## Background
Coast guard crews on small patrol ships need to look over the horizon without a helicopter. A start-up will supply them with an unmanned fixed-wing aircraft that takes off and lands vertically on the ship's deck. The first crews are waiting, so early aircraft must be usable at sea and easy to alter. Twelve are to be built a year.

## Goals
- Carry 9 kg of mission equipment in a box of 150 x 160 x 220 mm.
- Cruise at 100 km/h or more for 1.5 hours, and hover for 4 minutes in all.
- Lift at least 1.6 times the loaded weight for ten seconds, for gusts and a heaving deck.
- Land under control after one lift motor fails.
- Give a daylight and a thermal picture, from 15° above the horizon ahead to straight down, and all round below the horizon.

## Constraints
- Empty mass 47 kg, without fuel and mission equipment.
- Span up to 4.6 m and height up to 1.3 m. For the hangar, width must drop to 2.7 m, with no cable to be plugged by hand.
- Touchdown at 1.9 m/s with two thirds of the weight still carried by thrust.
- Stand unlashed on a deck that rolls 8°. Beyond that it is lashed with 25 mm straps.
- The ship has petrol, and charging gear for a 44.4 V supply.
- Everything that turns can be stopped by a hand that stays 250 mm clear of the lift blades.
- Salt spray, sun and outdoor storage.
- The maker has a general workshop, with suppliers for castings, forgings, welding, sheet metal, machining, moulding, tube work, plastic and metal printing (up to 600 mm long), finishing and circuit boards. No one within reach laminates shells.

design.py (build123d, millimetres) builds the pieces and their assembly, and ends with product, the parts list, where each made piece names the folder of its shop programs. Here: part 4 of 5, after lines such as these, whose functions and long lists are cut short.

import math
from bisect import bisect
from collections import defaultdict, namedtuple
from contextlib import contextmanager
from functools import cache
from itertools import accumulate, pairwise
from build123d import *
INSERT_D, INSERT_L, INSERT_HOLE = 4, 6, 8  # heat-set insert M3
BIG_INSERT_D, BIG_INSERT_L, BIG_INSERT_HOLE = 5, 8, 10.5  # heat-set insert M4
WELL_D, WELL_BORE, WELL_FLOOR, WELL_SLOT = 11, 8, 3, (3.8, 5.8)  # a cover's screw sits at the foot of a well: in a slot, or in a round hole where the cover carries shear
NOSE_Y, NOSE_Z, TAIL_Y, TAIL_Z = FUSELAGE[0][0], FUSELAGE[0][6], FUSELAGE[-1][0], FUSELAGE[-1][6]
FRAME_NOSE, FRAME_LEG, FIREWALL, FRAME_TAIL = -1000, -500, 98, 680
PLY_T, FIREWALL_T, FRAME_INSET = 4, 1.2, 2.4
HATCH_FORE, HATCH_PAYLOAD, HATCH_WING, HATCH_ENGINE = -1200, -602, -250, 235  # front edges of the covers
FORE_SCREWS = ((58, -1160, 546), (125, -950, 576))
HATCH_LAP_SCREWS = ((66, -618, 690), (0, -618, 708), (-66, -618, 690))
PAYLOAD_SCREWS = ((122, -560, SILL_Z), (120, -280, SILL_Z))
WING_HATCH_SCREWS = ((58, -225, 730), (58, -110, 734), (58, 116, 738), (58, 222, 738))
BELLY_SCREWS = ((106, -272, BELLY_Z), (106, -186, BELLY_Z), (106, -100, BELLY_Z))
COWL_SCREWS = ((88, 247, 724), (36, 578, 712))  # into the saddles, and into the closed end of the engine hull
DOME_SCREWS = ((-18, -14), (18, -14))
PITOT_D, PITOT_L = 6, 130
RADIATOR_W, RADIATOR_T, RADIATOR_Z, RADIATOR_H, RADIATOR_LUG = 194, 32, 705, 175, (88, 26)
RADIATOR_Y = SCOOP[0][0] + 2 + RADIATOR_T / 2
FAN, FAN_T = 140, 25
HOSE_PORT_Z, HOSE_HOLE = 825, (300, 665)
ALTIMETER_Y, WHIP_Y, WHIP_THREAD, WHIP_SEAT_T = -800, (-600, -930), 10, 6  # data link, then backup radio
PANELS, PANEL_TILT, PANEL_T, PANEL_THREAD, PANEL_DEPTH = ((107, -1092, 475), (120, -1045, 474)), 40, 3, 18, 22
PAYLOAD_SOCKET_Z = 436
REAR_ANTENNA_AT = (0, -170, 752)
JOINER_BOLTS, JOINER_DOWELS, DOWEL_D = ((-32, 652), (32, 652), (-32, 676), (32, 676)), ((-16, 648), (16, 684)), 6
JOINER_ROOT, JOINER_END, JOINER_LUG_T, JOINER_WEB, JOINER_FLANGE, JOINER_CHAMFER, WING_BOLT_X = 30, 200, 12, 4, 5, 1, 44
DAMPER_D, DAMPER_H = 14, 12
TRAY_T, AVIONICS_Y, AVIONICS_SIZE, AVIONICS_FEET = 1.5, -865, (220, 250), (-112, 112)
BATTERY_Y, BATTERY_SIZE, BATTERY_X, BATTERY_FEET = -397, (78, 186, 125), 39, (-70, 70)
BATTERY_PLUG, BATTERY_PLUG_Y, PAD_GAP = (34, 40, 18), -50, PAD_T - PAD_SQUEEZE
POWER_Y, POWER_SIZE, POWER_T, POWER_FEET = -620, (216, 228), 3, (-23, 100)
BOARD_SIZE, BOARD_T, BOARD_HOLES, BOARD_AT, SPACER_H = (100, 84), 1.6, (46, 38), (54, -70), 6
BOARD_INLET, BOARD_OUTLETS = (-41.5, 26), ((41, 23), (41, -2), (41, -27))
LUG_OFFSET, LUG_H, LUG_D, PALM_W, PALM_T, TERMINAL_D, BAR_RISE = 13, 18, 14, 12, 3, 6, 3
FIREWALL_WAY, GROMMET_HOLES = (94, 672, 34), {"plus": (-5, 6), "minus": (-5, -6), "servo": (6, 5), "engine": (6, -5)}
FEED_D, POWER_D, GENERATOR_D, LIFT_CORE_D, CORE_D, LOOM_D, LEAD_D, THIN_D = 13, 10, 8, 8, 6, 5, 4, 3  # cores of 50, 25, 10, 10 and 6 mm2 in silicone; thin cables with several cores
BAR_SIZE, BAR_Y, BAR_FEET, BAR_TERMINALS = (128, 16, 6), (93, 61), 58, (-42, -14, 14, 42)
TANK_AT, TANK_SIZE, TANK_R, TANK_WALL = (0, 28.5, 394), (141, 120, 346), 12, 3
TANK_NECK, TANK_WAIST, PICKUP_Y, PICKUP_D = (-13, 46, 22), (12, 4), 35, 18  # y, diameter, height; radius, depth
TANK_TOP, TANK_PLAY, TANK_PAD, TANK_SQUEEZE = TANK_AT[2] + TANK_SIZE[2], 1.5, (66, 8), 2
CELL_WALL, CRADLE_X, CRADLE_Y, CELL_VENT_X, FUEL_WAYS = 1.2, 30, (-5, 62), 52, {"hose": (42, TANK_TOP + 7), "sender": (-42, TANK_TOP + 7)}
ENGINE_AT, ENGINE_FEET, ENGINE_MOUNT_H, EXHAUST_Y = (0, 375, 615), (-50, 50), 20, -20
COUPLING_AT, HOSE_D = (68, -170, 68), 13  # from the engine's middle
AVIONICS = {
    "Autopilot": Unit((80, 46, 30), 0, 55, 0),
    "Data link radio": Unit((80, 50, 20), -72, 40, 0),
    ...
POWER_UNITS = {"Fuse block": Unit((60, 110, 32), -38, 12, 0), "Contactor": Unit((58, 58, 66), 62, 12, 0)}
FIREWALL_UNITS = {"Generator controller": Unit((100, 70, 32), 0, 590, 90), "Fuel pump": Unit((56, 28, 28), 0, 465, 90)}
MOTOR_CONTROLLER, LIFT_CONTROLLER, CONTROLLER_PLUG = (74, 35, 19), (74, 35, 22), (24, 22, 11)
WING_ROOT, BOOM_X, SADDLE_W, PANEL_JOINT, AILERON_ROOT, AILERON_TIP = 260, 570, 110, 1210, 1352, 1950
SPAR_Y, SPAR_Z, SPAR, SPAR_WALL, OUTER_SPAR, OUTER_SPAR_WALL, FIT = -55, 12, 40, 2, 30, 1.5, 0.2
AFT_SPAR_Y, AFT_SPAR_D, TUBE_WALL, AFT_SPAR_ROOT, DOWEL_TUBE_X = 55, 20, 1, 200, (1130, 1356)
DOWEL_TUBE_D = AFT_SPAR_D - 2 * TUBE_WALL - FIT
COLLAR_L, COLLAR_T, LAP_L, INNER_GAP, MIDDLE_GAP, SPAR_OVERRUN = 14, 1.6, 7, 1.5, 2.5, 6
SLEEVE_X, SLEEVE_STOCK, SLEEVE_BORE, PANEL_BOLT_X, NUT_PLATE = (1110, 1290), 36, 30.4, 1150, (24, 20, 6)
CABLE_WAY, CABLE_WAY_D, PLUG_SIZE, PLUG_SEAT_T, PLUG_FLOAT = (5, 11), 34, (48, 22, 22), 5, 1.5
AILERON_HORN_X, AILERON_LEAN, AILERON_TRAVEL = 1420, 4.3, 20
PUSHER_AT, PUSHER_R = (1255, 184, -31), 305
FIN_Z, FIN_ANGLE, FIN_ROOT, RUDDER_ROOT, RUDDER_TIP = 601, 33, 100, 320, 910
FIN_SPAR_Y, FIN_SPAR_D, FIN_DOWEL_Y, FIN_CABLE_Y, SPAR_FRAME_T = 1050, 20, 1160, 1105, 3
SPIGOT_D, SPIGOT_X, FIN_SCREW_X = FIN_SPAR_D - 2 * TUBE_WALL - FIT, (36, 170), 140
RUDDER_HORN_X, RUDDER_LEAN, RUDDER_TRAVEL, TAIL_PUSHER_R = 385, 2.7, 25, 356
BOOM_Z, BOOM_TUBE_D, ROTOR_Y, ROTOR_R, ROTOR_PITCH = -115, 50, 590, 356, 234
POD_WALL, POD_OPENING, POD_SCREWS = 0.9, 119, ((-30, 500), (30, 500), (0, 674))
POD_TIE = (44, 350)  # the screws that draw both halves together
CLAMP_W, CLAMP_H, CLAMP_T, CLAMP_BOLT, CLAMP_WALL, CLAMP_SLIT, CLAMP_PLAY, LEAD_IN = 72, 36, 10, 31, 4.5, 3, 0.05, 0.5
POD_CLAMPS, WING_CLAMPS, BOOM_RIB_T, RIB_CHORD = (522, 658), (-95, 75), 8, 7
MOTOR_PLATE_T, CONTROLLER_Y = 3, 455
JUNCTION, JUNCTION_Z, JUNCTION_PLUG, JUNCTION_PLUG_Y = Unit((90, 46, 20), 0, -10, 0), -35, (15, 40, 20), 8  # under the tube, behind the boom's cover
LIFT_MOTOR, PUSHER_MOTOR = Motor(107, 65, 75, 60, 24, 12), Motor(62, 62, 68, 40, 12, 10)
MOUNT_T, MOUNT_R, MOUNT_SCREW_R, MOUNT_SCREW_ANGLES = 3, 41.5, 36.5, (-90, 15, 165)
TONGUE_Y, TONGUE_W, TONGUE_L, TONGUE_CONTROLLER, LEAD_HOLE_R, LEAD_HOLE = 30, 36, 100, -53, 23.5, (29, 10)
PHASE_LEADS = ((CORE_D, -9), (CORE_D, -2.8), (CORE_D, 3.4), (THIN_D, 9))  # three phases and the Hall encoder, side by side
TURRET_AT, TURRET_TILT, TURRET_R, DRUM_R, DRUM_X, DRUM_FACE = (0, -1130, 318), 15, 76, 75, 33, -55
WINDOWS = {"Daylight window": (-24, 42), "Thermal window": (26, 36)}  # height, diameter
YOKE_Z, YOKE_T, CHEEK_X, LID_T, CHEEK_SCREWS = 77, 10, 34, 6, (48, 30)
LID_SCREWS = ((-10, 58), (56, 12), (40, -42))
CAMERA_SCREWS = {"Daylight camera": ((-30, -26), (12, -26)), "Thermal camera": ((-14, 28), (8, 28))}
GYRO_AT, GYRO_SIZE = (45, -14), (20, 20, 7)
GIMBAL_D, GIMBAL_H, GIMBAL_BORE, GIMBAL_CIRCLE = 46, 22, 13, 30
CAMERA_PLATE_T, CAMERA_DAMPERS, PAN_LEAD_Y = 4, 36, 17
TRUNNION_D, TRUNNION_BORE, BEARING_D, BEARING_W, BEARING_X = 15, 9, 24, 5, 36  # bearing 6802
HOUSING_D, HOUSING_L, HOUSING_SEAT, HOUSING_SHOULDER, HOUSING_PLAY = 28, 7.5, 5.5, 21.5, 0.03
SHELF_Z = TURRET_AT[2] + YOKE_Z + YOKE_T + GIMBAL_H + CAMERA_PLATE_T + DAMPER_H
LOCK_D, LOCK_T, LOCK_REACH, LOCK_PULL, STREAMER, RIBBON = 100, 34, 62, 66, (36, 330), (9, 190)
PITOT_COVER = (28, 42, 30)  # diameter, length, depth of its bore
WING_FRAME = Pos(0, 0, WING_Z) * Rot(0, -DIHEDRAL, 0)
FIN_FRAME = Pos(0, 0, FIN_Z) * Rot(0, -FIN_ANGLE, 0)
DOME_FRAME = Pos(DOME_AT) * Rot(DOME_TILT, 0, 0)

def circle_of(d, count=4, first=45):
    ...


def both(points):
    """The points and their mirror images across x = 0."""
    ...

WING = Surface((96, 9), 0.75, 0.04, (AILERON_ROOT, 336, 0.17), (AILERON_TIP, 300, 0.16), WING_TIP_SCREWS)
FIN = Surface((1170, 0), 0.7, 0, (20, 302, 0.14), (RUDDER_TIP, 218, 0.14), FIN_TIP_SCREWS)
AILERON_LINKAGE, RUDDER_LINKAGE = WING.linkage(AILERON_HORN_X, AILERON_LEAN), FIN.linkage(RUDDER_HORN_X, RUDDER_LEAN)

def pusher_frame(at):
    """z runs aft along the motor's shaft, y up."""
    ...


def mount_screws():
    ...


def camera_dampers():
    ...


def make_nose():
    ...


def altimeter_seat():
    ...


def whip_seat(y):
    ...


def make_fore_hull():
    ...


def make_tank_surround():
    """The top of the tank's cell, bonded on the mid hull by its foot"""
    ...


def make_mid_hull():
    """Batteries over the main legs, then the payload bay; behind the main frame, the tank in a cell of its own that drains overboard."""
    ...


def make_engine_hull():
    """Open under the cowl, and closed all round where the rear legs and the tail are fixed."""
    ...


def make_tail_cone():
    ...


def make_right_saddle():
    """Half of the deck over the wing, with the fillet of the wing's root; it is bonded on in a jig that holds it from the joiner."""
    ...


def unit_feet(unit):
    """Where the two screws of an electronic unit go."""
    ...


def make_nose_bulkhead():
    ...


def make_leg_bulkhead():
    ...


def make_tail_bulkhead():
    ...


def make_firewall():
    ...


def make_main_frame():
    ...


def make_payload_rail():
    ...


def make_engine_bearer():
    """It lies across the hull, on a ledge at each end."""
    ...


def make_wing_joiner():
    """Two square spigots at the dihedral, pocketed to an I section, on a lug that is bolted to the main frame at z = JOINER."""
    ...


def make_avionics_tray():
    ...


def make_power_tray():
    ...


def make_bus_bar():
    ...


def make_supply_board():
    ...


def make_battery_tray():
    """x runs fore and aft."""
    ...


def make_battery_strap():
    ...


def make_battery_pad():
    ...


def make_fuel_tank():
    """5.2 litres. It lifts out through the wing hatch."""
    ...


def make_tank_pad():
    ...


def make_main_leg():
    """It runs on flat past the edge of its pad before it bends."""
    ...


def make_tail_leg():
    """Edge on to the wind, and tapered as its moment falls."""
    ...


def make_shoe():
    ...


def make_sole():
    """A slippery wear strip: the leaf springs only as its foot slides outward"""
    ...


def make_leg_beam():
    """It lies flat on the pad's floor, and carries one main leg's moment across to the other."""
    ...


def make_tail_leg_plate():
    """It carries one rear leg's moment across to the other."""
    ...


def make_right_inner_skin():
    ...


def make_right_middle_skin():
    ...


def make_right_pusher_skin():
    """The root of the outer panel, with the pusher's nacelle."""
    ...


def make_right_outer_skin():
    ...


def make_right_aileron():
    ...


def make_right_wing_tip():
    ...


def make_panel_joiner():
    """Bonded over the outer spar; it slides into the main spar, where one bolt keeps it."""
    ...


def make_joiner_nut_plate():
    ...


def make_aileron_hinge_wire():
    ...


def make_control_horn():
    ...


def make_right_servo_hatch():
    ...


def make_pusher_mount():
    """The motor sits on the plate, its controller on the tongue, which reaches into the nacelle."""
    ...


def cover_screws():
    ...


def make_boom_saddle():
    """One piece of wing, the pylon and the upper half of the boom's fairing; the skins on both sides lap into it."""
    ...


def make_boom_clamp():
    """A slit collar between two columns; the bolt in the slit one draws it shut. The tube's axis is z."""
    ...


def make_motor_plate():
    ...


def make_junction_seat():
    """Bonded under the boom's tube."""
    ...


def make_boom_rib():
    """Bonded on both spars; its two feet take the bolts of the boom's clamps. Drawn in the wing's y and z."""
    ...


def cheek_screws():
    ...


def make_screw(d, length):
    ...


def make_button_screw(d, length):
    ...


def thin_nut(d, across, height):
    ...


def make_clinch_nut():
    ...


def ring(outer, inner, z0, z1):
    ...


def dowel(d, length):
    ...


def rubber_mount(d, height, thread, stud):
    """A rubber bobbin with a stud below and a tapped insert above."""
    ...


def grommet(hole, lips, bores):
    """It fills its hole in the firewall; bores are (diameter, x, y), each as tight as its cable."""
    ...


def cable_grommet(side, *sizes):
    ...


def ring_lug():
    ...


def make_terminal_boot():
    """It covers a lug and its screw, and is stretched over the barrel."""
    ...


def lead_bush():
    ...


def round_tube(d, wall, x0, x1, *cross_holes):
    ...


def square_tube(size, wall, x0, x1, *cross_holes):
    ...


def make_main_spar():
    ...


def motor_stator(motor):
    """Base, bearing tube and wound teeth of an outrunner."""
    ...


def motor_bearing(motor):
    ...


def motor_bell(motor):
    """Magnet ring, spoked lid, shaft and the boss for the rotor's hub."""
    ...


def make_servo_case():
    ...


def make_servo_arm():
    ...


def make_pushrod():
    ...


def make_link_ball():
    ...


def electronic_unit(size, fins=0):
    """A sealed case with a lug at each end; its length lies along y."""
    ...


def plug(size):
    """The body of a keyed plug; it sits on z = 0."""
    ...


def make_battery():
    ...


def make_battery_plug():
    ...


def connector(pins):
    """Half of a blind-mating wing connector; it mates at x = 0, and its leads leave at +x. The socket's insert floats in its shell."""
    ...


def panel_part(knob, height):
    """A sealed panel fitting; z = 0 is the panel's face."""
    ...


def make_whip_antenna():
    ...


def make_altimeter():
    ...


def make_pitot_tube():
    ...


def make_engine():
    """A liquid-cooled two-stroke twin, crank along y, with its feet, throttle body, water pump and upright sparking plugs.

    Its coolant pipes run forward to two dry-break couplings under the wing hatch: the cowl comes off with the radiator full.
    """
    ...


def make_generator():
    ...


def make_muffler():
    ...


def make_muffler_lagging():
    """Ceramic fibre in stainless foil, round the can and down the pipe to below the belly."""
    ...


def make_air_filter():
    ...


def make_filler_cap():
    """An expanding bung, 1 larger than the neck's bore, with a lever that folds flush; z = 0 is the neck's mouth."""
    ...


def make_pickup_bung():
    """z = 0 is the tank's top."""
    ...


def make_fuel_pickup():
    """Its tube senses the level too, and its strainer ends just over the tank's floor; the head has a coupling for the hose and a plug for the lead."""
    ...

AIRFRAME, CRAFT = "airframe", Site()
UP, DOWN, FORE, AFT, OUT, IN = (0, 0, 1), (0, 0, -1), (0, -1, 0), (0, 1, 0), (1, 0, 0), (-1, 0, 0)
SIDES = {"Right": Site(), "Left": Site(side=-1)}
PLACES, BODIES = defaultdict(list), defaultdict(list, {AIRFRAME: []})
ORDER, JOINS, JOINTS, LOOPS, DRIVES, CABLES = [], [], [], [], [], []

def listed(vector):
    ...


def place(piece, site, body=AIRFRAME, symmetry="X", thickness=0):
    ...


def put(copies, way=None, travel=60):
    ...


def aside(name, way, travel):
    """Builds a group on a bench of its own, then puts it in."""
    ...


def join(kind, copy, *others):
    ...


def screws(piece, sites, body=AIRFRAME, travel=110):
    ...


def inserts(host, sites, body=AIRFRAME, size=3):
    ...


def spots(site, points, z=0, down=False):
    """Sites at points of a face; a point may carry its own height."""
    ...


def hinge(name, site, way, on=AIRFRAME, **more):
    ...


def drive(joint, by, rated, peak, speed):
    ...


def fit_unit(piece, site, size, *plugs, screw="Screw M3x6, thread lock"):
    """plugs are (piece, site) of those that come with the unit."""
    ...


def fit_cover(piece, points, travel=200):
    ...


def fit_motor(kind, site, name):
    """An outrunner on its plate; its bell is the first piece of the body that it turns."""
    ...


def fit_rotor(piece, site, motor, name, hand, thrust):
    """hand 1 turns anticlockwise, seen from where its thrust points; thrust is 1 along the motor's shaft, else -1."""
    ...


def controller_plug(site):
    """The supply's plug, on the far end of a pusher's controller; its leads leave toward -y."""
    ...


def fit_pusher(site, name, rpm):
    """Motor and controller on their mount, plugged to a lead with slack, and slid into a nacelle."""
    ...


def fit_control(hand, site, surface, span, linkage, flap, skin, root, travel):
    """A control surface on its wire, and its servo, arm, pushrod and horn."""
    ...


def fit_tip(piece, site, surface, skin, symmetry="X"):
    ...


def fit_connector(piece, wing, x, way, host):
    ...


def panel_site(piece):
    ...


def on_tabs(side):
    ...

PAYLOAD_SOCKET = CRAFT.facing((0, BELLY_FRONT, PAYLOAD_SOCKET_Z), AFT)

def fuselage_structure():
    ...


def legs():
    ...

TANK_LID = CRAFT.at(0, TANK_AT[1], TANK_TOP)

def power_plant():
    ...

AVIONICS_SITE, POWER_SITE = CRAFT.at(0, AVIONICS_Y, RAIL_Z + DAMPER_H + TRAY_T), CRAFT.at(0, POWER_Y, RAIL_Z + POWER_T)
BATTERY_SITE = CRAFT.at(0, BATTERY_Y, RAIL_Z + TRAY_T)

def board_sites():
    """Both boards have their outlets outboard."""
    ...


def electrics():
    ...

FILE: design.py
def wing_half(hand, side, mid_hull):
    wing, name = side * WING_FRAME, hand.lower()
    outward, on_main, on_aft = wing.way(*OUT), wing.at(0, SPAR_Y, SPAR_Z), wing.at(0, AFT_SPAR_Y, SPAR_Z)
    with aside(name + " saddle", side.way(*OUT), 220):
        saddle = put(join("glue", place(f"{hand} saddle", side), mid_hull, "Engine hull-1"))
        inserts(saddle, spots(side, [*WING_HATCH_SCREWS, COWL_SCREWS[0]]))
        fit_connector("Wing socket", wing, WING_ROOT, -1, saddle)
    with aside(name + " inner wing", outward, 260):
        spar = put(place("Main spar", on_main, symmetry="Y"))
        inner = put(join("glue", place(f"{hand} inner skin", wing), spar), -outward, 300)
        aft_spar = put(join("glue", place("Aft spar", on_aft, symmetry="Y"), inner), outward, 400)
        with aside(name + " boom saddle", outward, 750):
            ribs = [wing.facing((BOOM_X + x - BOOM_RIB_T / 2, 0, 0), OUT, AFT) for x in (-CLAMP_BOLT, CLAMP_BOLT)]
            cuff = put(join("glue", place("Boom saddle", wing.at(BOOM_X, 0, BOOM_Z)), spar, aft_spar))
            put([join("glue", place("Boom rib", rib, symmetry="Z", thickness=BOOM_RIB_T), spar, aft_spar) for rib in ribs], wing.way(*DOWN), 170)
            inserts(cuff, spots(wing.at(BOOM_X, 0, BOOM_Z), cover_screws(), down=True))
        middle = put(join("glue", place(f"{hand} middle skin", wing), spar, aft_spar), outward, 620)
        fit_connector("Wing plug", wing, WING_ROOT, 1, inner)
        fit_connector("Wing socket", wing, PANEL_JOINT, -1, middle)
    screws("Wing bolt M5x12, thread lock", [on_main.at(WING_BOLT_X, 0, SPAR / 2)])
    pusher = wing * pusher_frame(PUSHER_AT)
    with aside(name + " outer panel", outward, 140):
        spar = put(place("Outer spar", on_main, symmetry="Y"))
        sleeve = put(join("glue", place("Panel joiner", on_main, symmetry="Y"), spar), -outward, 150)
        put(join("glue", place("Joiner nut plate", on_main.at(PANEL_BOLT_X, 0, -SLEEVE_BORE / 2)), sleeve), -outward, 70)
        root = put(join("glue", place(f"{hand} pusher skin", wing), sleeve), outward, 780)
        put(join("glue", place("Dowel tube", on_aft, symmetry="Y"), root), -outward, 160)
        fit_connector("Wing plug", wing, PANEL_JOINT, 1, root)
        inserts(root, spots(pusher, mount_screws()))
        skin = put(join("glue", place(f"{hand} outer skin", wing), root), outward, 640)
        fit_control(hand, wing, WING, (AILERON_ROOT, AILERON_TIP), AILERON_LINKAGE, "aileron", skin, root, AILERON_TRAVEL)
        fit_tip(f"{hand} wing tip", wing, WING, skin)
        fit_pusher(pusher, name + " pusher", 5500)
    screws("Wing bolt M5x12, thread lock", spots(on_main, [(PANEL_BOLT_X, 0)], -SPAR / 2, down=True))


def pod_halves(hand, side):
    """Name, site, hand and thrust of the four rotors on a boom."""
    boom = (side * WING_FRAME).at(BOOM_X, 0, BOOM_Z)
    for end, turn in (("front", -1), ("rear", 1)):
        for level, thrust in (("upper", 1), ("lower", -1)):
            yield f"{hand.lower()} {end} {level} rotor", boom * Rot(0, 0, 90 - 90 * turn) * Rot(0, 90 - 90 * thrust, 0), turn * thrust, thrust


def junction_plug(axis, way):
    """On the junction's inboard side (-1) for the wing's feed, outboard (1) for the pusher's branch; the leads leave at the top."""
    return axis.at(way * (JUNCTION.size[1] + JUNCTION_PLUG[0]) / 2, JUNCTION_PLUG_Y, JUNCTION_Z - JUNCTION_PLUG[2] / 2)


def boom(hand, side):
    axis, top = (side * WING_FRAME).at(BOOM_X, 0, BOOM_Z), CLAMP_H + MOTOR_PLATE_T
    down = axis.way(*DOWN)
    with aside(hand.lower() + " boom", down, 220):
        tube = put(place("Boom tube", axis * Rot(0, 0, 90)))
        for stations, way in ((WING_CLAMPS, AFT), (POD_CLAMPS, AFT), ([-y for y in POD_CLAMPS], FORE)):
            put([join("clamp", place("Boom clamp", axis.facing((0, y, 0), FORE, OUT), symmetry="Z"), tube) for y in stations], way, 800)
        seat = put(join("glue", place("Junction seat", axis), tube), down)
        inserts(seat, spots(axis, unit_feet(JUNCTION), JUNCTION_Z, down=True))
        fit_unit("Boom junction", axis.at(0, JUNCTION.y, JUNCTION_Z) * Rot(0, 180, 0), JUNCTION.size, *(("Junction plug", junction_plug(axis, way)) for way in (1, -1)), screw="Screw M3x8, thread lock")
        for name, half, _, thrust in pod_halves(hand, side):
            with aside(name + " drive", half.way(*UP), 60):
                put(place("Motor plate", half.at(z=CLAMP_H)))
                drive(name, fit_motor("Lift", half.at(0, ROTOR_Y, top), name), 4.8, 9, 5500 * 6)
                screws("Motor screw M4x10, thread lock", spots(half.at(0, ROTOR_Y, CLAMP_H), circle_of(LIFT_MOTOR.circle), down=True))
                fit_unit("Lift controller", half.at(0, CONTROLLER_Y, top), LIFT_CONTROLLER)
            if thrust < 0:
                bolts = both([(CLAMP_BOLT, y) for y in POD_CLAMPS])
                screws("Clamp bolt M5x90", spots(half, bolts, -top, down=True), travel=160)
                screws("Lock nut M5", spots(half, bolts, top))
    screws("Hanger bolt M5x80, thread lock", spots(axis, both([(CLAMP_BOLT, y) for y in WING_CLAMPS]), -CLAMP_H, down=True))
    put(place("Boom cover", axis * Rot(0, 180, 0)), down, 80)
    screws("Screw M3x8, thread lock", spots(axis, cover_screws(), -WELL_FLOOR, down=True))
    for name, half, _, _ in pod_halves(hand, side):
        with aside(name + " shell", half.way(*UP), 130):
            inserts(put(place("Pod shell", half)), spots(half, [(-half.side * POD_TIE[0], POD_TIE[1])], down=True))
        screws("Screw M3x6, thread lock", spots(half, POD_SCREWS, top + WELL_FLOOR))
    for _, half, _, _ in pod_halves(hand, side):
        screws("Screw M3x8, thread lock", spots(half, [(half.side * POD_TIE[0], POD_TIE[1])], WELL_FLOOR))


def fin(hand, side, cone):
    site = side * FIN_FRAME
    outward, on_spar = site.way(*OUT), site.at(0, FIN_SPAR_Y)
    put(join("glue", place("Fin spigot", on_spar.facing((SPIGOT_X[0], 0, 0), OUT, UP), symmetry="Y"), cone), outward, 90)
    put(join("glue", place("Fin dowel", site.facing((FIN_ROOT - 20, FIN_DOWEL_Y, 0), OUT)), cone), outward)
    with aside(hand.lower() + " fin", outward, 100):
        spar = put(place("Fin spar", on_spar, symmetry="Y"))
        root = put(join("glue", place(f"{hand} fin root", site), spar), -outward, 240)
        skin = put(join("glue", place(f"{hand} fin", site), root), outward, 620)
        fit_control(hand, site, FIN, (RUDDER_ROOT, RUDDER_TIP), RUDDER_LINKAGE, "ruddervator", skin, root, RUDDER_TRAVEL)
        fit_tip("Fin tip", site, FIN, skin, "Z")
    screws("Screw M4x12, thread lock", spots(on_spar, [(FIN_SCREW_X, 0)], -13, down=True), travel=40)


TURRET_SITE = CRAFT.at(*TURRET_AT)
DRUM_SITE = TURRET_SITE * Rot(-TURRET_TILT, 0, 0)
CAMERA_PLATE_Z = YOKE_Z + YOKE_T + GIMBAL_H


def turret():
    head, drum, pan, tilt = TURRET_SITE, DRUM_SITE, "camera pan", "camera tilt"
    lid_x, base, pattern = DRUM_X - LID_T, DRUM_X + GIMBAL_H, circle_of(GIMBAL_CIRCLE)

    def along_x(site, x, points, way=OUT):
        return [site.facing((x, y, z), way) for y, z in points]

    with aside("turret", DOWN, 220):
        shell = put(place("Camera drum", drum, tilt))
        inserts(shell, along_x(drum, lid_x, LID_SCREWS), tilt)
        put([join("glue", place(piece, drum.facing((0, DRUM_FACE + 2, z), FORE), tilt), shell) for piece, (z, _) in WINDOWS.items()], drum.way(*FORE))
        motor = [place("Gimbal motor stator", head.facing((-base, 0, 0), OUT, AFT), pan), place("Gimbal motor rotor", drum.facing((-base, 0, 0), OUT, AFT), tilt)]
        drive(tilt, put(motor, IN), 0.15, 0.3, 120)
        screws("Screw M3x8, thread lock", along_x(drum, 3 - DRUM_X, pattern), tilt)
        with aside("cameras", OUT, 80):
            lid = put(place("Drum lid", drum, tilt))
            trunnion = put(join("glue", place("Trunnion", drum.facing((lid_x, 0, 0), OUT), tilt), lid), IN)
            put(join("glue", place("Cable bush", drum.facing((lid_x, 0, 0), OUT), tilt), trunnion), OUT)
            put(join("glue", place("Turret gyro", drum.facing((lid_x, *GYRO_AT), IN, AFT), tilt), lid), IN)
            for piece, screw in (("Daylight camera", "Screw M3x12, thread lock"), ("Thermal camera", "Screw M3x16, thread lock")):
                put(place(piece, drum, tilt), IN)
                screws(screw, along_x(drum, DRUM_X - 3.5, CAMERA_SCREWS[piece]), tilt)
        screws("Screw M3x8, thread lock", along_x(drum, DRUM_X - 3.5, LID_SCREWS), tilt)
        arm = put(place("Motor cheek", head * Rot(0, 0, 180), pan), IN)
        inserts(arm, spots(head * Rot(0, 0, 180), cheek_screws()), pan)
        screws("Screw M3x8, thread lock", along_x(head, -base - 3, pattern, IN), pan)
        with aside("bearing cheek", OUT, 60):
            arm, seat = put(place("Bearing cheek", head, pan)), head.facing((BEARING_X, 0, 0), OUT)
            inserts(arm, spots(head, cheek_screws()), pan)
            housing = put(join("glue", place("Bearing housing", seat.at(z=BEARING_W - HOUSING_SEAT), pan), arm), IN)
            put([join("glue", place("Tilt bearing outer ring", seat, pan), housing), place("Tilt bearing inner ring", seat, tilt)], IN)
        with aside("pan stage", UP, 60):
            put(place("Yoke", head, pan))
            upside_down = head.at(z=CAMERA_PLATE_Z) * Rot(180, 0, 0)
            motor = [place("Gimbal motor stator", upside_down), place("Gimbal motor rotor", upside_down, pan)]
            drive(pan, put(motor, UP), 0.15, 0.3, 120)
            screws("Screw M3x8, thread lock", spots(head, pattern, YOKE_Z + YOKE_T - 3, down=True), pan)
        screws("Screw M3x8, thread lock", spots(head, both(cheek_screws()), 3), pan)
        plate, top = put(place("Camera plate", head.at(z=CAMERA_PLATE_Z)), UP), head.at(z=CAMERA_PLATE_Z + CAMERA_PLATE_T)
        screws("Screw M3x8, thread lock", spots(top, pattern))
        put([join("glue", place("Slip ring case", top), plate), join("glue", place("Slip ring rotor", top, pan), motor[1])], UP)
        screws("Damper", spots(top, camera_dampers()))
    screws("Screw M4x8, thread lock", spots(CRAFT.at(0, TURRET_AT[1]), camera_dampers(), SHELF_Z + 3), travel=200)
    hinge(pan, head.at(z=CAMERA_PLATE_Z - GIMBAL_H / 2), UP)
    hinge(tilt, head, IN, on=pan, range=[-90 - TURRET_TILT, 20 - TURRET_TILT])


def covers():
    with aside("engine cowl", UP, 200):
        cowl, foot = put(place("Engine cowl", CRAFT)), CRAFT.at(0, RADIATOR_Y, RADIATOR_Z)
        inserts(cowl, spots(foot, both([RADIATOR_LUG]), 3, down=True))
        put([place("Radiator", foot), place("Radiator fan", foot.facing((0, RADIATOR_T / 2, RADIATOR_H / 2), AFT, OUT))], DOWN, 300)
        screws("Screw M3x8, thread lock", spots(foot, both([RADIATOR_LUG]), down=True))
    screws("Screw M3x8, thread lock", spots(CRAFT, both(COWL_SCREWS), WELL_FLOOR), travel=200)
    for side in SIDES.values():
        screws("Screw M3x8, thread lock", [tab.at(z=WELL_FLOOR) for tab in on_tabs(side)], travel=40)
    with aside("wing hatch", UP, 60):
        hatch = put(place("Wing hatch", CRAFT))
        put(join("glue", place("Satellite antenna", CRAFT.at(*REAR_ANTENNA_AT).at(z=-9)), hatch), DOWN)
        put(join("glue", place("Tank pad", TANK_LID.at(0, TANK_NECK[0], -TANK_SQUEEZE)), hatch), DOWN)
    screws("Screw M3x8, thread lock", spots(CRAFT, both(WING_HATCH_SCREWS), WELL_FLOOR))
    put(place("Belly hatch", CRAFT), DOWN)
    screws("Screw M3x8, thread lock", spots(CRAFT, both(BELLY_SCREWS), -WELL_FLOOR, down=True))
    inserts(fit_cover("Payload hatch", both(PAYLOAD_SCREWS)), spots(CRAFT, HATCH_LAP_SCREWS))
    hatch, dome = fit_cover("Fore hatch", [*both(FORE_SCREWS), *HATCH_LAP_SCREWS]), CRAFT * DOME_FRAME
    inserts(hatch, spots(dome, DOME_SCREWS))
    put(join("glue", place("Satellite antenna", dome.at(0, 12)), hatch), dome.way(*UP))
    put(place("Dome", dome), dome.way(*UP))
    screws("Screw M3x8, thread lock", spots(dome, DOME_SCREWS, WELL_FLOOR))


def ground_covers():
    """Gust locks and the pitot's cover, each with its streamer."""

    def fit(name, piece, flag, site, eye, way, travel):
        put([place(piece, site, name), place(flag, CRAFT.at(*eye), name)], way, travel)
        JOINTS.append({"name": name, "type": "slide", "on": AIRFRAME, "moves": name, "at": listed(site.point()), "axis": listed(way), "range": [0, travel], "loose": True})

    for hand, side in SIDES.items():
        for flap, frame, surface, x, droop, eye in (("aileron", WING_FRAME, WING, AILERON_TIP, 6, 32), ("ruddervator", FIN_FRAME, FIN, RUDDER_ROOT, 0, 0)):
            _, nose, chord, _, _, rise = surface.row(x)
            site = (side * frame).at(x, nose + chord, rise) * Rot(-droop, 0, 0)
            fit(f"{hand.lower()} {flap} lock", "Gust lock", "Streamer", site, site.point(eye, -eye, 1 - LOCK_T / 2), site.way(*AFT), LOCK_PULL)
    tip = CRAFT.facing((0, NOSE_Y - PITOT_L, NOSE_Z), FORE)
    fit("pitot cover", "Pitot cover", "Ribbon", tip, tip.point() + (0, 0, 1 - PITOT_COVER[0] / 2), FORE, PITOT_COVER[2] + 10)


def lay_out():
    mid_hull, cone = fuselage_structure()
    legs()
    power_plant()
    electrics()
    tail = CRAFT * pusher_frame((0, TAIL_Y, TAIL_Z))
    for hand, side in SIDES.items():
        wing_half(hand, side, mid_hull)
        boom(hand, side)
        fin(hand, side, cone)
    inserts(cone, spots(tail, mount_screws()))
    fit_pusher(tail, "tail pusher", 4500)
    turret()
    covers()
    for hand, side in SIDES.items():
        for name, half, turn, thrust in pod_halves(hand, side):
            fit_rotor("Lift rotor", half.at(0, ROTOR_Y, CLAMP_H + MOTOR_PLATE_T), LIFT_MOTOR, name, turn, thrust)
        fit_rotor("Wing propeller", (side * WING_FRAME * pusher_frame(PUSHER_AT)).at(z=MOUNT_T), PUSHER_MOTOR, hand.lower() + " pusher", 1, -1)
    fit_rotor("Tail propeller", tail.at(z=MOUNT_T), PUSHER_MOTOR, "tail pusher", 1, -1)
    ground_covers()


def copies(piece, shape):
    return [location * shape for location in PLACES[piece]]


# ================================================================ cables and hoses, but for the radiator's hose
RED, BLACK, GREY, FUEL = "red rubber", "black rubber", "grey rubber", "yellow rubber"
BEND = 3.6  # radius of a bend, in diameters
# The lanes run beside the batteries and the payload bay, then rise over the main frame's shoulders; x and z of each.
LANE_FRONT, LANE_BACK, SHOULDER_Y, BAY_FRONT = -650, -255, -125, -745
LANES = {"plus": (103, 543), "minus": (103, 532), "servo": (114, 540), "engine": (114, 530)}
WING_LANES, WING_LANE_X = ((570, 688), (557, 675), (544, 661)), (126, 112)  # plus, minus, loom: beside the batteries, and on the shoulder
FEED_Z, CORRIDOR_Z, ENGINE_LANE_Y, ENGINE_LANE_Z = 582, 512, (235, 450), 510  # over the contactor; over the avionics; under the engine's bearers
TRIO = ((CORE_D, RED, 1), (CORE_D, BLACK, 0), (THIN_D, GREY, -1))  # plus, minus and the CAN pair of one motor controller
TRIO_PITCH = 7
LIFT_TRIO = ((LIFT_CORE_D, RED, 7.5), (LIFT_CORE_D, BLACK, -1), (THIN_D, GREY, -7.5))  # the same for a lift controller, each with its x
LIFT_PHASES = ((LIFT_CORE_D, BLACK, -10.5), (LIFT_CORE_D, BLACK, -2), (LIFT_CORE_D, BLACK, 6.5), (THIN_D, GREY, 12.5))
TAIL_LOOP = ((725, 548), (790, 696), (855, 548), (920, 680), (985, 600), (1030, 640), (1075, 640))  # y, z; it lets the tail's drive out to its plug


def cable(d, finish, *corners, site=CRAFT, body=AIRFRAME, end_body=None):
    """Straight from corner to corner, with round bends; its last bend and its end may lie on another body."""
    points = [p if isinstance(p, Vector) else site.point(*p) for p in corners]
    ways = [(b - a).normalized() for a, b in pairwise(points)]
    through = [(points[0], ways[0])]
    for corner, (w0, w1) in zip(points[1:], pairwise(ways)):
        half = math.radians(w0.get_angle(w1)) / 2
        reach = max(BEND * d * math.tan(half), d)
        through.append((corner - w0 * reach, w0))
        if half > 0.3:
            through.append((corner + (w1 - w0).normalized() * (reach * math.tan(half / 2)), (w0 + w1).normalized()))
        through.append((corner + w1 * reach, w1))
    through.append((points[-1], ways[-1]))
    bodies = [body] * (len(through) - 3) + [end_body or body] * 3
    CABLES.append({"d": d, "finish": finish, "through": [[b, listed(p), listed(w)] for b, (p, w) in zip(bodies, through)]})


def on_top(site, unit, x=0, y=0, rise=0):
    return site.point(unit.x + x, unit.y + y, unit.size[2] + rise)


def riser(site, unit, x, y, z):
    """The corners of a lead that leaves a unit's lid and rises to z."""
    foot = on_top(site, unit, x, y)
    return [foot, Vector(foot.X, foot.Y, z)]


def from_lug(pole, terminal, z):
    """Pole 0 is the rear bar, minus; pole 1 is the front bar, plus."""
    foot = POWER_SITE.point(BAR_TERMINALS[terminal], BAR_Y[pole] + LUG_OFFSET, BAR_RISE + BAR_SIZE[2] + LUG_H)
    return [foot, Vector(foot.X, foot.Y, z)]


def from_panel(piece, y, reach):
    """The corners of a lead that leaves the back of a switch or socket in the nose."""
    site = panel_site(piece)
    back = site.point(z=-PANEL_DEPTH) + (0, y, 0)
    return [back, back + site.way(*DOWN) * reach]


def through_firewall(lane, start, end):
    """Along a lane from y = start, and through its hole in the grommet to y = end."""
    (x, z), hole = LANES[lane], (FIREWALL_WAY[0] + GROMMET_HOLES[lane][0], FIREWALL_WAY[1] + GROMMET_HOLES[lane][1])
    return [(x, start, z), (x, LANE_BACK, z), (hole[0], SHOULDER_Y, hole[1]), (hole[0], end, hole[1])]


def generator_face():
    return FIREWALL + FIREWALL_T / 2 + FIREWALL_UNITS["Generator controller"].size[2]


def main_circuit():
    fuses, contactor = POWER_UNITS.values()
    plug_y, plug_z = BATTERY_PLUG_Y - BATTERY_PLUG[1] / 2, PAD_GAP + BATTERY_SIZE[2] + BATTERY_PLUG[2] / 2
    for k, (x, end) in enumerate(zip((x + dx for x in (-BATTERY_X, BATTERY_X) for dx in (-8, 8)), (-36, -23, 10, 24))):
        start = BATTERY_SITE.point(x, plug_y, plug_z)
        cable(POWER_D, (BLACK, RED)[k % 2], start, start - (0, 30, 0), *riser(POWER_SITE, fuses, end, 2, start.Z)[::-1])
    cable(FEED_D, RED, *riser(POWER_SITE, fuses, 26, -18, FEED_Z), *riser(POWER_SITE, contactor, 21, -18, FEED_Z)[::-1])
    cable(FEED_D, RED, *riser(POWER_SITE, contactor, 8, 16, FEED_Z), *from_lug(1, 1, FEED_Z)[::-1])
    cable(FEED_D, BLACK, *riser(POWER_SITE, fuses, -8, 4, 548), *from_lug(0, 1, 548)[::-1])
    face = generator_face()
    for lane, finish, y, turn, z in (("plus", RED, 6, 182, 582), ("minus", BLACK, 22, 166, 606)):
        cable(GENERATOR_D, finish, *riser(POWER_SITE, fuses, -49, y, LANES[lane][1]), *through_firewall(lane, -535, turn), (42, turn, z), (42, face, z), site=SIDES["Left"])
    for x in (-10, 0, 10):
        cable(GENERATOR_D, BLACK, (x, face, 600), (x, ENGINE_AT[1] - 128, 600))


def pusher_leads(site, *supplies):
    """supplies are the corners of plus, minus and CAN, as far as the nacelle; the phases go on from the controller through the mount."""
    front, z = controller_plug(site).at(0, CONTROLLER_PLUG[1] / -2, CONTROLLER_PLUG[2] / 2), TONGUE_CONTROLLER + 8
    for (d, finish, k), corners in zip(TRIO, supplies):
        cable(d, finish, *corners, front.point(-k * TRIO_PITCH, -26), front.point(-k * TRIO_PITCH))
    for d, x in PHASE_LEADS:
        cable(d, BLACK if d == CORE_D else GREY, (x, TONGUE_Y - MOUNT_T - MOTOR_CONTROLLER[2], z), (x, -LEAD_HOLE_R, z), (x, -LEAD_HOLE_R, MOUNT_T), site=site)


def wing_cables(hand, side):
    wing, (y, z), depth, pilot = side * WING_FRAME, CABLE_WAY, PLUG_SIZE[2], AVIONICS["Autopilot"]
    axis, terminal, (lane_x, shoulder_x) = wing.at(BOOM_X, 0, BOOM_Z), 1 + side.side, WING_LANE_X
    starts = [from_lug(1, terminal, WING_LANES[0][0]), from_lug(0, terminal, WING_LANES[1][0]), [*riser(AVIONICS_SITE, pilot, 17 * side.side, -8, 562), side.point(lane_x, BAY_FRONT, 562)]]

    def from_junction(way, at):
        """Up past the boom's tube and the rib's lower chord, to the wing's cable way."""
        foot = junction_plug(axis, way).at(0, at - JUNCTION_PLUG_Y, JUNCTION_PLUG[2])
        return [foot.point(), foot.point(z=50), axis.point(way * 18, at, 68), wing.point(BOOM_X + way * 18, at, z - 2)]

    for (d, finish, pin, way_y), (low, high), start in zip(((POWER_D, RED, -14, -5.5), (POWER_D, BLACK, 0, 5), (LOOM_D, GREY, 14, 13)), WING_LANES, starts):
        lane = [(lane_x, start[-1].Y if d == POWER_D else LANE_FRONT, low), (lane_x, LANE_BACK, low), (shoulder_x, SHOULDER_Y, high), (shoulder_x, y + pin, high)]
        cable(d, finish, *start, *lane, wing.point(WING_ROOT - 75, y + pin, z), wing.point(WING_ROOT - depth, y + pin, z), site=side)
        cable(d, finish, (WING_ROOT + depth, y + pin, z - 2), (WING_ROOT + 45, y + pin, z - 2), (WING_ROOT + 100, way_y, z - 2), *from_junction(-1, way_y)[::-1], site=wing)
    root, joint, panel = WING_ROOT + depth, PANEL_JOINT - depth, PANEL_JOINT + depth
    cable(LEAD_D, GREY, (root, y + 14, z + 8), (root + 20, y + 14, z + 8), (root + 60, y, z + 11), (joint - 60, y, z + 11), (joint - 20, y + 14, z + 8), (joint, y + 14, z + 8), site=wing)
    cable(LEAD_D, GREY, (panel, y + 14, z + 8), (panel + 20, y + 14, z + 8), (AILERON_ROOT - 30, y + 4, z + 13), (AILERON_ROOT, y + 4, z + 2), (AILERON_HORN_X - 38, y + 5, z - 4), site=wing)
    loops = []
    for d, finish, k in TRIO:
        cable(d, finish, *from_junction(1, y - k * TRIO_PITCH), (joint, y - k * TRIO_PITCH, z - 2), site=wing)
        level, back = z - 2.5 - 6.5 * k, PUSHER_AT[0] + k * TRIO_PITCH
        loops.append([wing.point(*p) for p in ((panel, y - 19, level), (panel + 84, y - 19, level), (panel + 84, y + 26, level - 3), (back, y + 26, level - 9))])  # it lets the drive out to its plug
    pusher_leads(wing * pusher_frame(PUSHER_AT), *loops)


def boom_cables(hand, side):
    """From each end of the junction, one trio runs on under the tube, and one winds round it to the upper controller."""
    axis, top = (side * WING_FRAME).at(BOOM_X, 0, BOOM_Z), CLAMP_H + MOTOR_PLATE_T
    front, back, level, low = CONTROLLER_Y - LIFT_CONTROLLER[0] / 2, CONTROLLER_Y + LIFT_CONTROLLER[0] / 2, top + 11, JUNCTION_Z - 12
    for way in (1, -1):
        start = JUNCTION.y + way * JUNCTION.size[0] / 2
        for d, finish, x in LIFT_TRIO:
            turns = [(math.radians(40 + 36 * n + 2 * x), 150 + 40 * n) for n in range(4)]
            spiral = [(31.5 * math.sin(a), way * y, -31.5 * math.cos(a)) for a, y in turns]
            cable(d, finish, (x - 11, start, low), (x - 11, way * 150, low), (x, way * (front - 30), -level), (x, way * front, -level), site=axis)
            cable(d, finish, (x + 11, start, low), (x + 11, way * 100, low), *spiral, (-x, way * (front - 60), level), (-x, way * front, level), site=axis)
    for _, half, _, _ in pod_halves(hand, side):
        for d, finish, x in LIFT_PHASES:
            end = ROTOR_Y - math.sqrt((LIFT_MOTOR.d / 2 - 2) ** 2 - x * x)
            cable(d, finish, (x, back, level), (x, back + 12, level), (x, back + 32, top + LIFT_CORE_D / 2), (x, end, top + LIFT_CORE_D / 2), site=half)

def tail_cables():
    pilot, (y0, y1), z = AVIONICS["Autopilot"], ENGINE_LANE_Y, ENGINE_LANE_Z
    for side in SIDES.values():
        fin = side * FIN_FRAME
        ahead = [*riser(AVIONICS_SITE, pilot, 17 * side.side, 2, 554), (LANES["servo"][0], BAY_FRONT, 554), *through_firewall("servo", LANE_FRONT, 142)]
        behind = [(100, y0, z), (100, y1, z), (36, FRAME_TAIL, 615), (22, 900, 648), (16, FIN_SPAR_Y + 20, 648)]
        cable(LEAD_D, GREY, *ahead, *behind, fin.point(42, FIN_CABLE_Y, 5), fin.point(FIN_ROOT, FIN_CABLE_Y, 2), fin.point(RUDDER_HORN_X - 38, FIN_CABLE_Y, 1), site=side)
    supplies = []
    for pole, lane, turn in ((1, "plus", 150), (0, "minus", 138)):
        start = from_lug(pole, 3, LANES[lane][1])
        supplies.append([*start, *through_firewall(lane, start[0].Y, turn)])
    supplies.append([(42, generator_face(), 570), (42, 170, 570)])
    for corners, (_, _, k) in zip(supplies, TRIO):
        x = k * TRIO_PITCH
        corners += [(82 + x, y0 + 8 * k, z), (82 + x, y1, z), (x, FRAME_TAIL - 40, 570), *((x, *p) for p in TAIL_LOOP)]
    pusher_leads(CRAFT * pusher_frame((0, TAIL_Y, TAIL_Z)), *supplies)


def supply_cables():
    fuses, contactor = POWER_UNITS.values()
    pilot, radio, video, backup = (AVIONICS[n] for n in ("Autopilot", "Data link radio", "Video processor", "Backup battery"))
    front, low, tray = POWER_Y + fuses.y - fuses.size[0] / 2, POWER_SITE.point(z=26).Z, AVIONICS_SITE
    loads = (((video, 15, 20), (pilot, 17, 24), (pilot, 17, 32)), ((radio, 0, 20), (pilot, -17, 32), (pilot, -17, 24)))
    for board, ends in zip(board_sites(), loads):
        top = board.at(z=SPACER_H + BOARD_T)
        inlet = top.point(*BOARD_INLET)
        cable(LEAD_D, RED, (inlet.X, front, low), (inlet.X, inlet.Y, low), inlet)
        for at, end in zip(BOARD_OUTLETS, ends):
            outlet = top.point(*at)
            z = 530 + (outlet.Y - POWER_Y - BOARD_AT[1]) / 4
            cable(LEAD_D, RED, outlet, (outlet.X, outlet.Y, z), (outlet.X, BAY_FRONT, z), *riser(tray, *end, z)[::-1])

    def corridor(x):
        return [(x, AVIONICS_Y - 95, CORRIDOR_Z), (x, BAY_FRONT + 10, CORRIDOR_Z)]

    for d, finish, piece, y, reach, lane, x in (
        (LOOM_D, RED, "Master switch", 5.5, 44, 38, -6),
        (LOOM_D, RED, "Charge socket", -3, 40, 45, 0),
        (LOOM_D, BLACK, "Charge socket", 3, 30, 53, 6),
        (THIN_D, RED, "Arming plug", 3, 44, -42, -46),
    ):
        cable(d, finish, *from_panel(piece, y, reach), *corridor(lane), (x, front - 40, low), (x, front, low))
    coil = on_top(POWER_SITE, contactor, -20, -contactor.size[0] / 2, -12)
    cable(THIN_D, RED, *from_panel("Arming plug", -3, 54), *corridor(-36), coil - (0, 24, 0), coil)
    cable(LOOM_D, RED, *from_panel("Master switch", 0, 54), *riser(tray, backup, 0, -24, 530)[::-1])
    cable(LOOM_D, RED, *from_panel("Master switch", -5.5, 64), *riser(tray, pilot, -10, -34, 532)[::-1])
    cable(THIN_D, GREY, (-22, front, low), (-22, BAY_FRONT + 10, low), (-14, BAY_FRONT - 10, low), (-14, AVIONICS_Y + pilot.y + pilot.size[0] / 2, low))  # current sensor
    for d, finish, start, x in ((LOOM_D, RED, POWER_SITE.point(fuses.x, fuses.y), -4), (LEAD_D, GREY, tray.point(14, video.y), 4)):
        cable(d, finish, start, (start.X, start.Y, PAYLOAD_SOCKET_Z), (start.X, FRAME_LEG, PAYLOAD_SOCKET_Z), PAYLOAD_SOCKET.point(z=-60) + (x, 0, 0), PAYLOAD_SOCKET.point(z=-PANEL_DEPTH) + (x, 0, 0))
    controller, (x, z), y = FIREWALL_UNITS["Generator controller"], LANES["engine"], FIREWALL + 22
    to_engine = [*through_firewall("engine", LANE_FRONT, y), (FIREWALL_WAY[0] + GROMMET_HOLES["engine"][0], y, 612), (controller.size[0] / 2, y, 612)]
    cable(LEAD_D, GREY, *riser(tray, pilot, 17, 12, 546), (x, BAY_FRONT, 546), *to_engine)
    cable(THIN_D, GREY, *from_panel("Ignition switch", 0, 30), (80, FRAME_NOSE + 10, CORRIDOR_Z), (x, -900, z), *to_engine[1:], site=SIDES["Left"])
    cable(THIN_D, GREY, *from_panel("Arming plug", 7, 20), *from_panel("Ignition switch", -5, 20)[::-1])  # the plug's second pair of contacts, in series


def sensor_cables():
    pilot, radio, video, backup_radio, _, air = AVIONICS.values()
    tray, dome = AVIONICS_SITE, CRAFT * DOME_FRAME
    cable(LEAD_D, GREY, (radio.x + radio.size[1] / 2, radio.y + 10, 12), (-pilot.size[1] / 2, radio.y + 10, 12), site=tray)
    cable(LEAD_D, GREY, (14, video.y + video.size[0] / 2, 12), (14, pilot.y - pilot.size[0] / 2, 12), site=tray)
    cable(LOOM_D, GREY, (radio.x + 16, radio.y - radio.size[0] / 2, 14), (radio.x + 16, video.y + 28, 14), (-video.size[1] / 2, video.y + 28, 14), site=tray)
    for unit, side in ((air, 1), (backup_radio, -1)):
        cable(THIN_D, GREY, (unit.x - side * unit.size[1] / 2, unit.y + 8, 6), (side * 38, unit.y + 8, 6), (side * 38, pilot.y - 28, 6), (side * pilot.size[1] / 2, pilot.y - 28, 6), site=tray)
    cable(THIN_D, BLACK, dome.point(0, 12), dome.point(0, 12, -55), (0, FRAME_NOSE, 575), *riser(tray, pilot, 0, -30, 575)[::-1])
    cable(THIN_D, BLACK, Vector(REAR_ANTENNA_AT) - (0, 0, 9), (0, REAR_ANTENNA_AT[1], 722), (0, HATCH_WING - 30, 718), (0, FRAME_LEG, 645), *riser(tray, pilot, 0, 30, 630)[::-1])
    cable(THIN_D, GREY, (0, ALTIMETER_Y, altimeter_seat() + 14), tray.point(0, ALTIMETER_Y - AVIONICS_Y))
    for d, y, unit, z in ((LOOM_D, WHIP_Y[0], radio, 420), (LEAD_D, WHIP_Y[1], backup_radio, 440)):
        foot = tray.point(unit.x, unit.y)
        cable(d, BLACK, (0, y, whip_seat(y) + 14), (0, y, z), (foot.X, foot.Y, z), foot)
    port = tray.point(air.x + 6, air.y - air.size[0] / 2, 8)
    cable(LEAD_D, "clear", (0, NOSE_Y + 24, NOSE_Z), (0, NOSE_Y + 80, NOSE_Z), (32, FRAME_NOSE, NOSE_Z), port - (0, 24, 0), port)  # twin-bore hose: pitot and static


def turret_cables():
    head, video, plate = TURRET_SITE, AVIONICS["Video processor"], CAMERA_PLATE_Z + CAMERA_PLATE_T
    for d, x, y, z in ((LEAD_D, -10, 0, plate + 6), (THIN_D, 10, PAN_LEAD_Y, CAMERA_PLATE_Z)):
        start = AVIONICS_SITE.point(x, video.y - video.size[0] / 2, 14)
        cable(d, GREY, start, start - (0, 70, 0), head.point(0, y, start.Z - TURRET_AT[2]), head.point(0, y, z))
    channel, ring_end, pan = YOKE_Z + 3.5, plate - 19, "camera pan"
    for y, finish in ((1.6, RED), (-1.6, BLACK)):
        cable(THIN_D, finish, (-2.5, y, ring_end), (-2.5, y, channel), (-50, y, channel), (-50, y, GIMBAL_D / 2), site=head, body=pan)
    cable(THIN_D, GREY, (2.5, 0, ring_end), (2.5, 0, channel), (53, 0, channel), (53, 0, 0), (17, 0, 0), DRUM_SITE.point(11, 0, -3), site=head, body=pan, end_body="camera tilt")
    cable(THIN_D, GREY, (-10, 0, -3), (-10, 0, 8), site=DRUM_SITE, body="camera tilt")
    (y, z), face = GYRO_AT, DRUM_X - LID_T - GYRO_SIZE[2]
    cable(THIN_D, GREY, (face, y, z), (face - 14, y, z), (face - 14, 29, z), site=DRUM_SITE, body="camera tilt")


def engine_lines():
    controller, pump = FIREWALL_UNITS.values()
    wall, face, (_, y, z) = FIREWALL + FIREWALL_T / 2, generator_face(), ENGINE_AT
    pump_face, head_y, (hose_x, head_z), (lead_x, _) = wall + pump.size[2], TANK_AT[1] + PICKUP_Y, *FUEL_WAYS.values()
    cable(6, FUEL, (20, head_y, head_z), (hose_x, head_y, head_z), (hose_x, 148, head_z), (20, 156, pump.y), (20, pump_face, pump.y))
    cable(6, FUEL, (-20, pump_face, pump.y), (-20, 215, pump.y), (-20, 215, 692), (-8, y + 30, 694), (-8, y + 30, z + 54))
    cable(THIN_D, GREY, (-20, head_y, head_z), (lead_x, head_y, head_z), (lead_x, wall + 20, head_z), (lead_x, wall + 20, controller.y + controller.size[1] / 2))
    fan_y, fan_z = RADIATOR_Y + (RADIATOR_T + FAN_T) / 2, RADIATOR_Z + (RADIATOR_H - FAN) / 2
    for x, finish in ((-27, RED), (-31, BLACK)):
        cable(THIN_D, finish, (x, face, 620), (x, 175, 620), (x, 220, 696), (x, fan_y, 696), (x, fan_y, fan_z))
    cable(THIN_D, RED, (-15, wall + 14, controller.y - controller.size[1] / 2), (-15, wall + 14, pump.y + pump.size[1] / 2))
    cable(LOOM_D, GREY, (22, face, 616), (22, 190, 616), (22, 230, 690), (8, y + 30, 692), (8, y + 30, z + 54))
    (hole_y, hole_z), (x, end, height), front = HOSE_HOLE, Vector(ENGINE_AT) + COUPLING_AT, RADIATOR_Y - RADIATOR_T / 2
    cable(HOSE_D, BLACK, (RADIATOR_W / 2, RADIATOR_Y, HOSE_PORT_Z), (158, RADIATOR_Y, HOSE_PORT_Z), (186, hole_y, hole_z), (x, hole_y, hole_z), (x, end + 22, height), (x, end, height))
    cable(HOSE_D, BLACK, (-88, front, RADIATOR_Z + 10), (-88, front - 20, RADIATOR_Z + 10), (-x, end + 22, height), (-x, end, height))


def harness():
    main_circuit()
    for hand, side in SIDES.items():
        wing_cables(hand, side)
        boom_cables(hand, side)
    tail_cables()
    supply_cables()
    sensor_cables()
    turret_cables()
    engine_lines()


if __name__ == "__main__":
    lay_out()
    harness()
    assembly = Compound(children=[
        *copies("Mid hull", make_mid_hull()),  # Mid hull
        *copies("Insert M3", ring(INSERT_D, 3, -INSERT_L, 0)),  # Insert M3
        *copies("Insert M4", ring(BIG_INSERT_D, 4, -BIG_INSERT_L, 0)),  # Insert M4
        *copies("Payload socket", panel_part(20, 8)),  # Payload socket
        *copies("Leg beam", make_leg_beam()),  # Leg beam
        *copies("Main frame", make_main_frame()),  # Main frame
        *copies("Leg bulkhead", make_leg_bulkhead()),  # Leg bulkhead
        *copies("Fore hull", make_fore_hull()),  # Fore hull
        *copies("Radar altimeter", make_altimeter()),  # Radar altimeter
        *copies("Nose bulkhead", make_nose_bulkhead()),  # Nose bulkhead
        *copies("Payload rail", make_payload_rail()),  # Payload rail
        *copies("Nose", make_nose()),  # Nose
        *copies("Pitot tube", make_pitot_tube()),  # Pitot tube
        *copies("Firewall", make_firewall()),  # Firewall
        *copies("Clinch nut", make_clinch_nut()),  # Clinch nut
        *copies("Cable grommet", cable_grommet(1, CORE_D, CORE_D, LEAD_D, LEAD_D)),  # Cable grommet
        *copies("Generator grommet", cable_grommet(-1, GENERATOR_D, GENERATOR_D, LEAD_D, THIN_D)),  # Generator grommet
        *copies("Fuel line grommet", grommet(10, 13, [(6, 0, 0)])),  # Fuel line grommet
        *copies("Lead grommet", grommet(10, 11.6, [(THIN_D, 0, 0)])),  # Lead grommet
        *copies("Generator controller", electronic_unit(FIREWALL_UNITS["Generator controller"].size, fins=9)),  # Generator controller
        *copies("Screw M3x6, thread lock", make_screw(3, 6)),  # Screw M3x6, thread lock
        *copies("Fuel pump", electronic_unit(FIREWALL_UNITS["Fuel pump"].size)),  # Fuel pump
        *copies("Engine hull", make_engine_hull()),  # Engine hull
        *copies("Tail leg plate", make_tail_leg_plate()),  # Tail leg plate
        *copies("Tail bulkhead", make_tail_bulkhead()),  # Tail bulkhead
        *copies("Engine bearer", make_engine_bearer()),  # Engine bearer
        *copies("Tail cone", make_tail_cone()),  # Tail cone
        *copies("Screw M4x16, thread lock", make_screw(4, 16)),  # Screw M4x16, thread lock
        *copies("Whip antenna", make_whip_antenna()),  # Whip antenna
        *copies("Antenna nut", thin_nut(WHIP_THREAD, 16, 5)),  # Antenna nut
        *copies("Arming plug", panel_part(16, 12)),  # Arming plug
        *copies("Panel nut", thin_nut(PANEL_THREAD, 22, 5)),  # Panel nut
        *copies("Ignition switch", panel_part(5, 16)),  # Ignition switch
        *copies("Master switch", panel_part(14, 12)),  # Master switch
        *copies("Charge socket", panel_part(20, 8)),  # Charge socket
        *copies("Main leg", make_main_leg()),  # Main leg
        *copies("Leg bolt M6x20, thread lock", make_screw(6, 20)),  # Leg bolt M6x20, thread lock
        *copies("Sole", make_sole()),  # Sole
        *copies("Tail leg", make_tail_leg()),  # Tail leg
        *copies("Shoe", make_shoe()),  # Shoe
        *copies("Tank surround", make_tank_surround()),  # Tank surround
        *copies("Fuel tank", make_fuel_tank()),  # Fuel tank
        *copies("Tank pad", make_tank_pad()),  # Tank pad
        *copies("Pickup bung", make_pickup_bung()),  # Pickup bung
        *copies("Screw M3x8, thread lock", make_screw(3, 8)),  # Screw M3x8, thread lock
        *copies("Filler cap", make_filler_cap()),  # Filler cap
        *copies("Fuel pickup", make_fuel_pickup()),  # Fuel pickup
        *copies("Engine mount", rubber_mount(20, ENGINE_MOUNT_H, 6, 12)),  # Engine mount
        *copies("Engine", make_engine()),  # Engine
        *copies("Generator", make_generator()),  # Generator
        *copies("Muffler", make_muffler()),  # Muffler
        *copies("Muffler lagging", make_muffler_lagging()),  # Muffler lagging
        *copies("Air filter", make_air_filter()),  # Air filter
        *copies("Engine bolt M6x12, thread lock", make_screw(6, 12)),  # Engine bolt M6x12, thread lock
        *copies("Screw M4x20, thread lock", make_screw(4, 20)),  # Screw M4x20, thread lock
        *copies("Wing joiner", make_wing_joiner()),  # Wing joiner
        *copies("Joiner dowel", dowel(DOWEL_D, 16)),  # Joiner dowel
        *copies("Joiner bolt M8x16, thread lock", make_screw(8, 16)),  # Joiner bolt M8x16, thread lock
        *copies("Power tray", make_power_tray()),  # Power tray
        *copies("Fuse block", electronic_unit(POWER_UNITS["Fuse block"].size)),  # Fuse block
        *copies("Contactor", electronic_unit(POWER_UNITS["Contactor"].size)),  # Contactor
        *copies("Bus bar", make_bus_bar()),  # Bus bar
        *copies("Screw M3x10, thread lock", make_screw(3, 10)),  # Screw M3x10, thread lock
        *copies("Cable lug", ring_lug()),  # Cable lug
        *copies("Feed lug", ring_lug()),  # Feed lug
        *copies("Terminal screw M6x10, thread lock", make_screw(TERMINAL_D, 10)),  # Terminal screw M6x10, thread lock
        *copies("Fused lug", ring_lug()),  # Fused lug
        *copies("Wing fuse", ring_lug()),  # Wing fuse
        *copies("Terminal boot", make_terminal_boot()),  # Terminal boot
        *copies("Supply board", make_supply_board()),  # Supply board
        *copies("Screw M4x12, thread lock", make_screw(4, 12)),  # Screw M4x12, thread lock
        *copies("Damper", rubber_mount(DAMPER_D, DAMPER_H, 4, 6)),  # Damper
        *copies("Avionics tray", make_avionics_tray()),  # Avionics tray
        *copies("Autopilot", electronic_unit(AVIONICS["Autopilot"].size)),  # Autopilot
        *copies("Data link radio", electronic_unit(AVIONICS["Data link radio"].size, fins=9)),  # Data link radio
        *copies("Video processor", electronic_unit(AVIONICS["Video processor"].size, fins=9)),  # Video processor
        *copies("Backup radio", electronic_unit(AVIONICS["Backup radio"].size)),  # Backup radio
        *copies("Backup battery", electronic_unit(AVIONICS["Backup battery"].size)),  # Backup battery
        *copies("Air data sensor", electronic_unit(AVIONICS["Air data sensor"].size)),  # Air data sensor
        *copies("Screw M4x8, thread lock", make_screw(4, 8)),  # Screw M4x8, thread lock
        *copies("Battery tray", make_battery_tray()),  # Battery tray
        *copies("Battery pad", make_battery_pad()),  # Battery pad
        *copies("Battery", make_battery()),  # Battery
        *copies("Battery plug", make_battery_plug()),  # Battery plug
        *copies("Battery strap", make_battery_strap()),  # Battery strap
        *copies("Right saddle", make_right_saddle()),  # Right saddle
        *copies("Wing socket", connector(pins=False)),  # Wing socket
        *copies("Main spar", make_main_spar()),  # Main spar
        *copies("Right inner skin", make_right_inner_skin()),  # Right inner skin
        *copies("Aft spar", round_tube(AFT_SPAR_D, TUBE_WALL, AFT_SPAR_ROOT, PANEL_JOINT)),  # Aft spar
        *copies("Boom rib", make_boom_rib()),  # Boom rib
        *copies("Junction seat", make_junction_seat()),  # Junction seat
        *copies("Boom junction", electronic_unit(JUNCTION.size)),  # Boom junction
        *copies("Junction plug", plug(JUNCTION_PLUG)),  # Junction plug
        *copies("Boom saddle", make_boom_saddle()),  # Boom saddle
        *copies("Right middle skin", make_right_middle_skin()),  # Right middle skin
        *copies("Wing plug", connector(pins=True)),  # Wing plug
        *copies("Wing bolt M5x12, thread lock", make_screw(5, 12)),  # Wing bolt M5x12, thread lock
        *copies("Outer spar", square_tube(OUTER_SPAR, OUTER_SPAR_WALL, PANEL_JOINT - 10, AILERON_TIP + SPAR_OVERRUN)),  # Outer spar
        *copies("Panel joiner", make_panel_joiner()),  # Panel joiner
        *copies("Joiner nut plate", make_joiner_nut_plate()),  # Joiner nut plate
        *copies("Right pusher skin", make_right_pusher_skin()),  # Right pusher skin
        *copies("Dowel tube", round_tube(DOWEL_TUBE_D, TUBE_WALL, *DOWEL_TUBE_X)),  # Dowel tube
        *copies("Right outer skin", make_right_outer_skin()),  # Right outer skin
        *copies("Right aileron", make_right_aileron()),  # Right aileron
        *copies("Control horn", make_control_horn()),  # Control horn
        *copies("Aileron hinge wire", make_aileron_hinge_wire()),  # Aileron hinge wire
        *copies("Right servo hatch", make_right_servo_hatch()),  # Right servo hatch
        *copies("Servo case", make_servo_case()),  # Servo case
        *copies("Servo arm", make_servo_arm()),  # Servo arm
        *copies("Button screw M3x8, thread lock", make_button_screw(3, 8)),  # Button screw M3x8, thread lock
        *copies("Pushrod", make_pushrod()),  # Pushrod
        *copies("Link ball", make_link_ball()),  # Link ball
        *copies("Right wing tip", make_right_wing_tip()),  # Right wing tip
        *copies("Pusher mount", make_pusher_mount()),  # Pusher mount
        *copies("Pusher motor stator", motor_stator(PUSHER_MOTOR)),  # Pusher motor stator
        *copies("Pusher motor bell", motor_bell(PUSHER_MOTOR)),  # Pusher motor bell
        *copies("Pusher motor bearing", motor_bearing(PUSHER_MOTOR)),  # Pusher motor bearing
        *copies("Motor controller", electronic_unit(MOTOR_CONTROLLER, fins=7)),  # Motor controller
        *copies("Controller plug", plug(CONTROLLER_PLUG)),  # Controller plug
        *copies("Lead bush", lead_bush()),  # Lead bush
        *copies("Boom tube", round_tube(BOOM_TUBE_D, 1.5, -POD_CLAMPS[1] - 8, POD_CLAMPS[1] + 8)),  # Boom tube
        *copies("Boom clamp", make_boom_clamp()),  # Boom clamp
        *copies("Motor plate", make_motor_plate()),  # Motor plate
        *copies("Lift motor stator", motor_stator(LIFT_MOTOR)),  # Lift motor stator
        *copies("Lift motor bell", motor_bell(LIFT_MOTOR)),  # Lift motor bell
        *copies("Lift motor bearing", motor_bearing(LIFT_MOTOR)),  # Lift motor bearing
        *copies("Lift controller", electronic_unit(LIFT_CONTROLLER, fins=7)),  # Lift controller
        *copies("Motor screw M4x10, thread lock", make_screw(4, 10)),  # Motor screw M4x10, thread lock
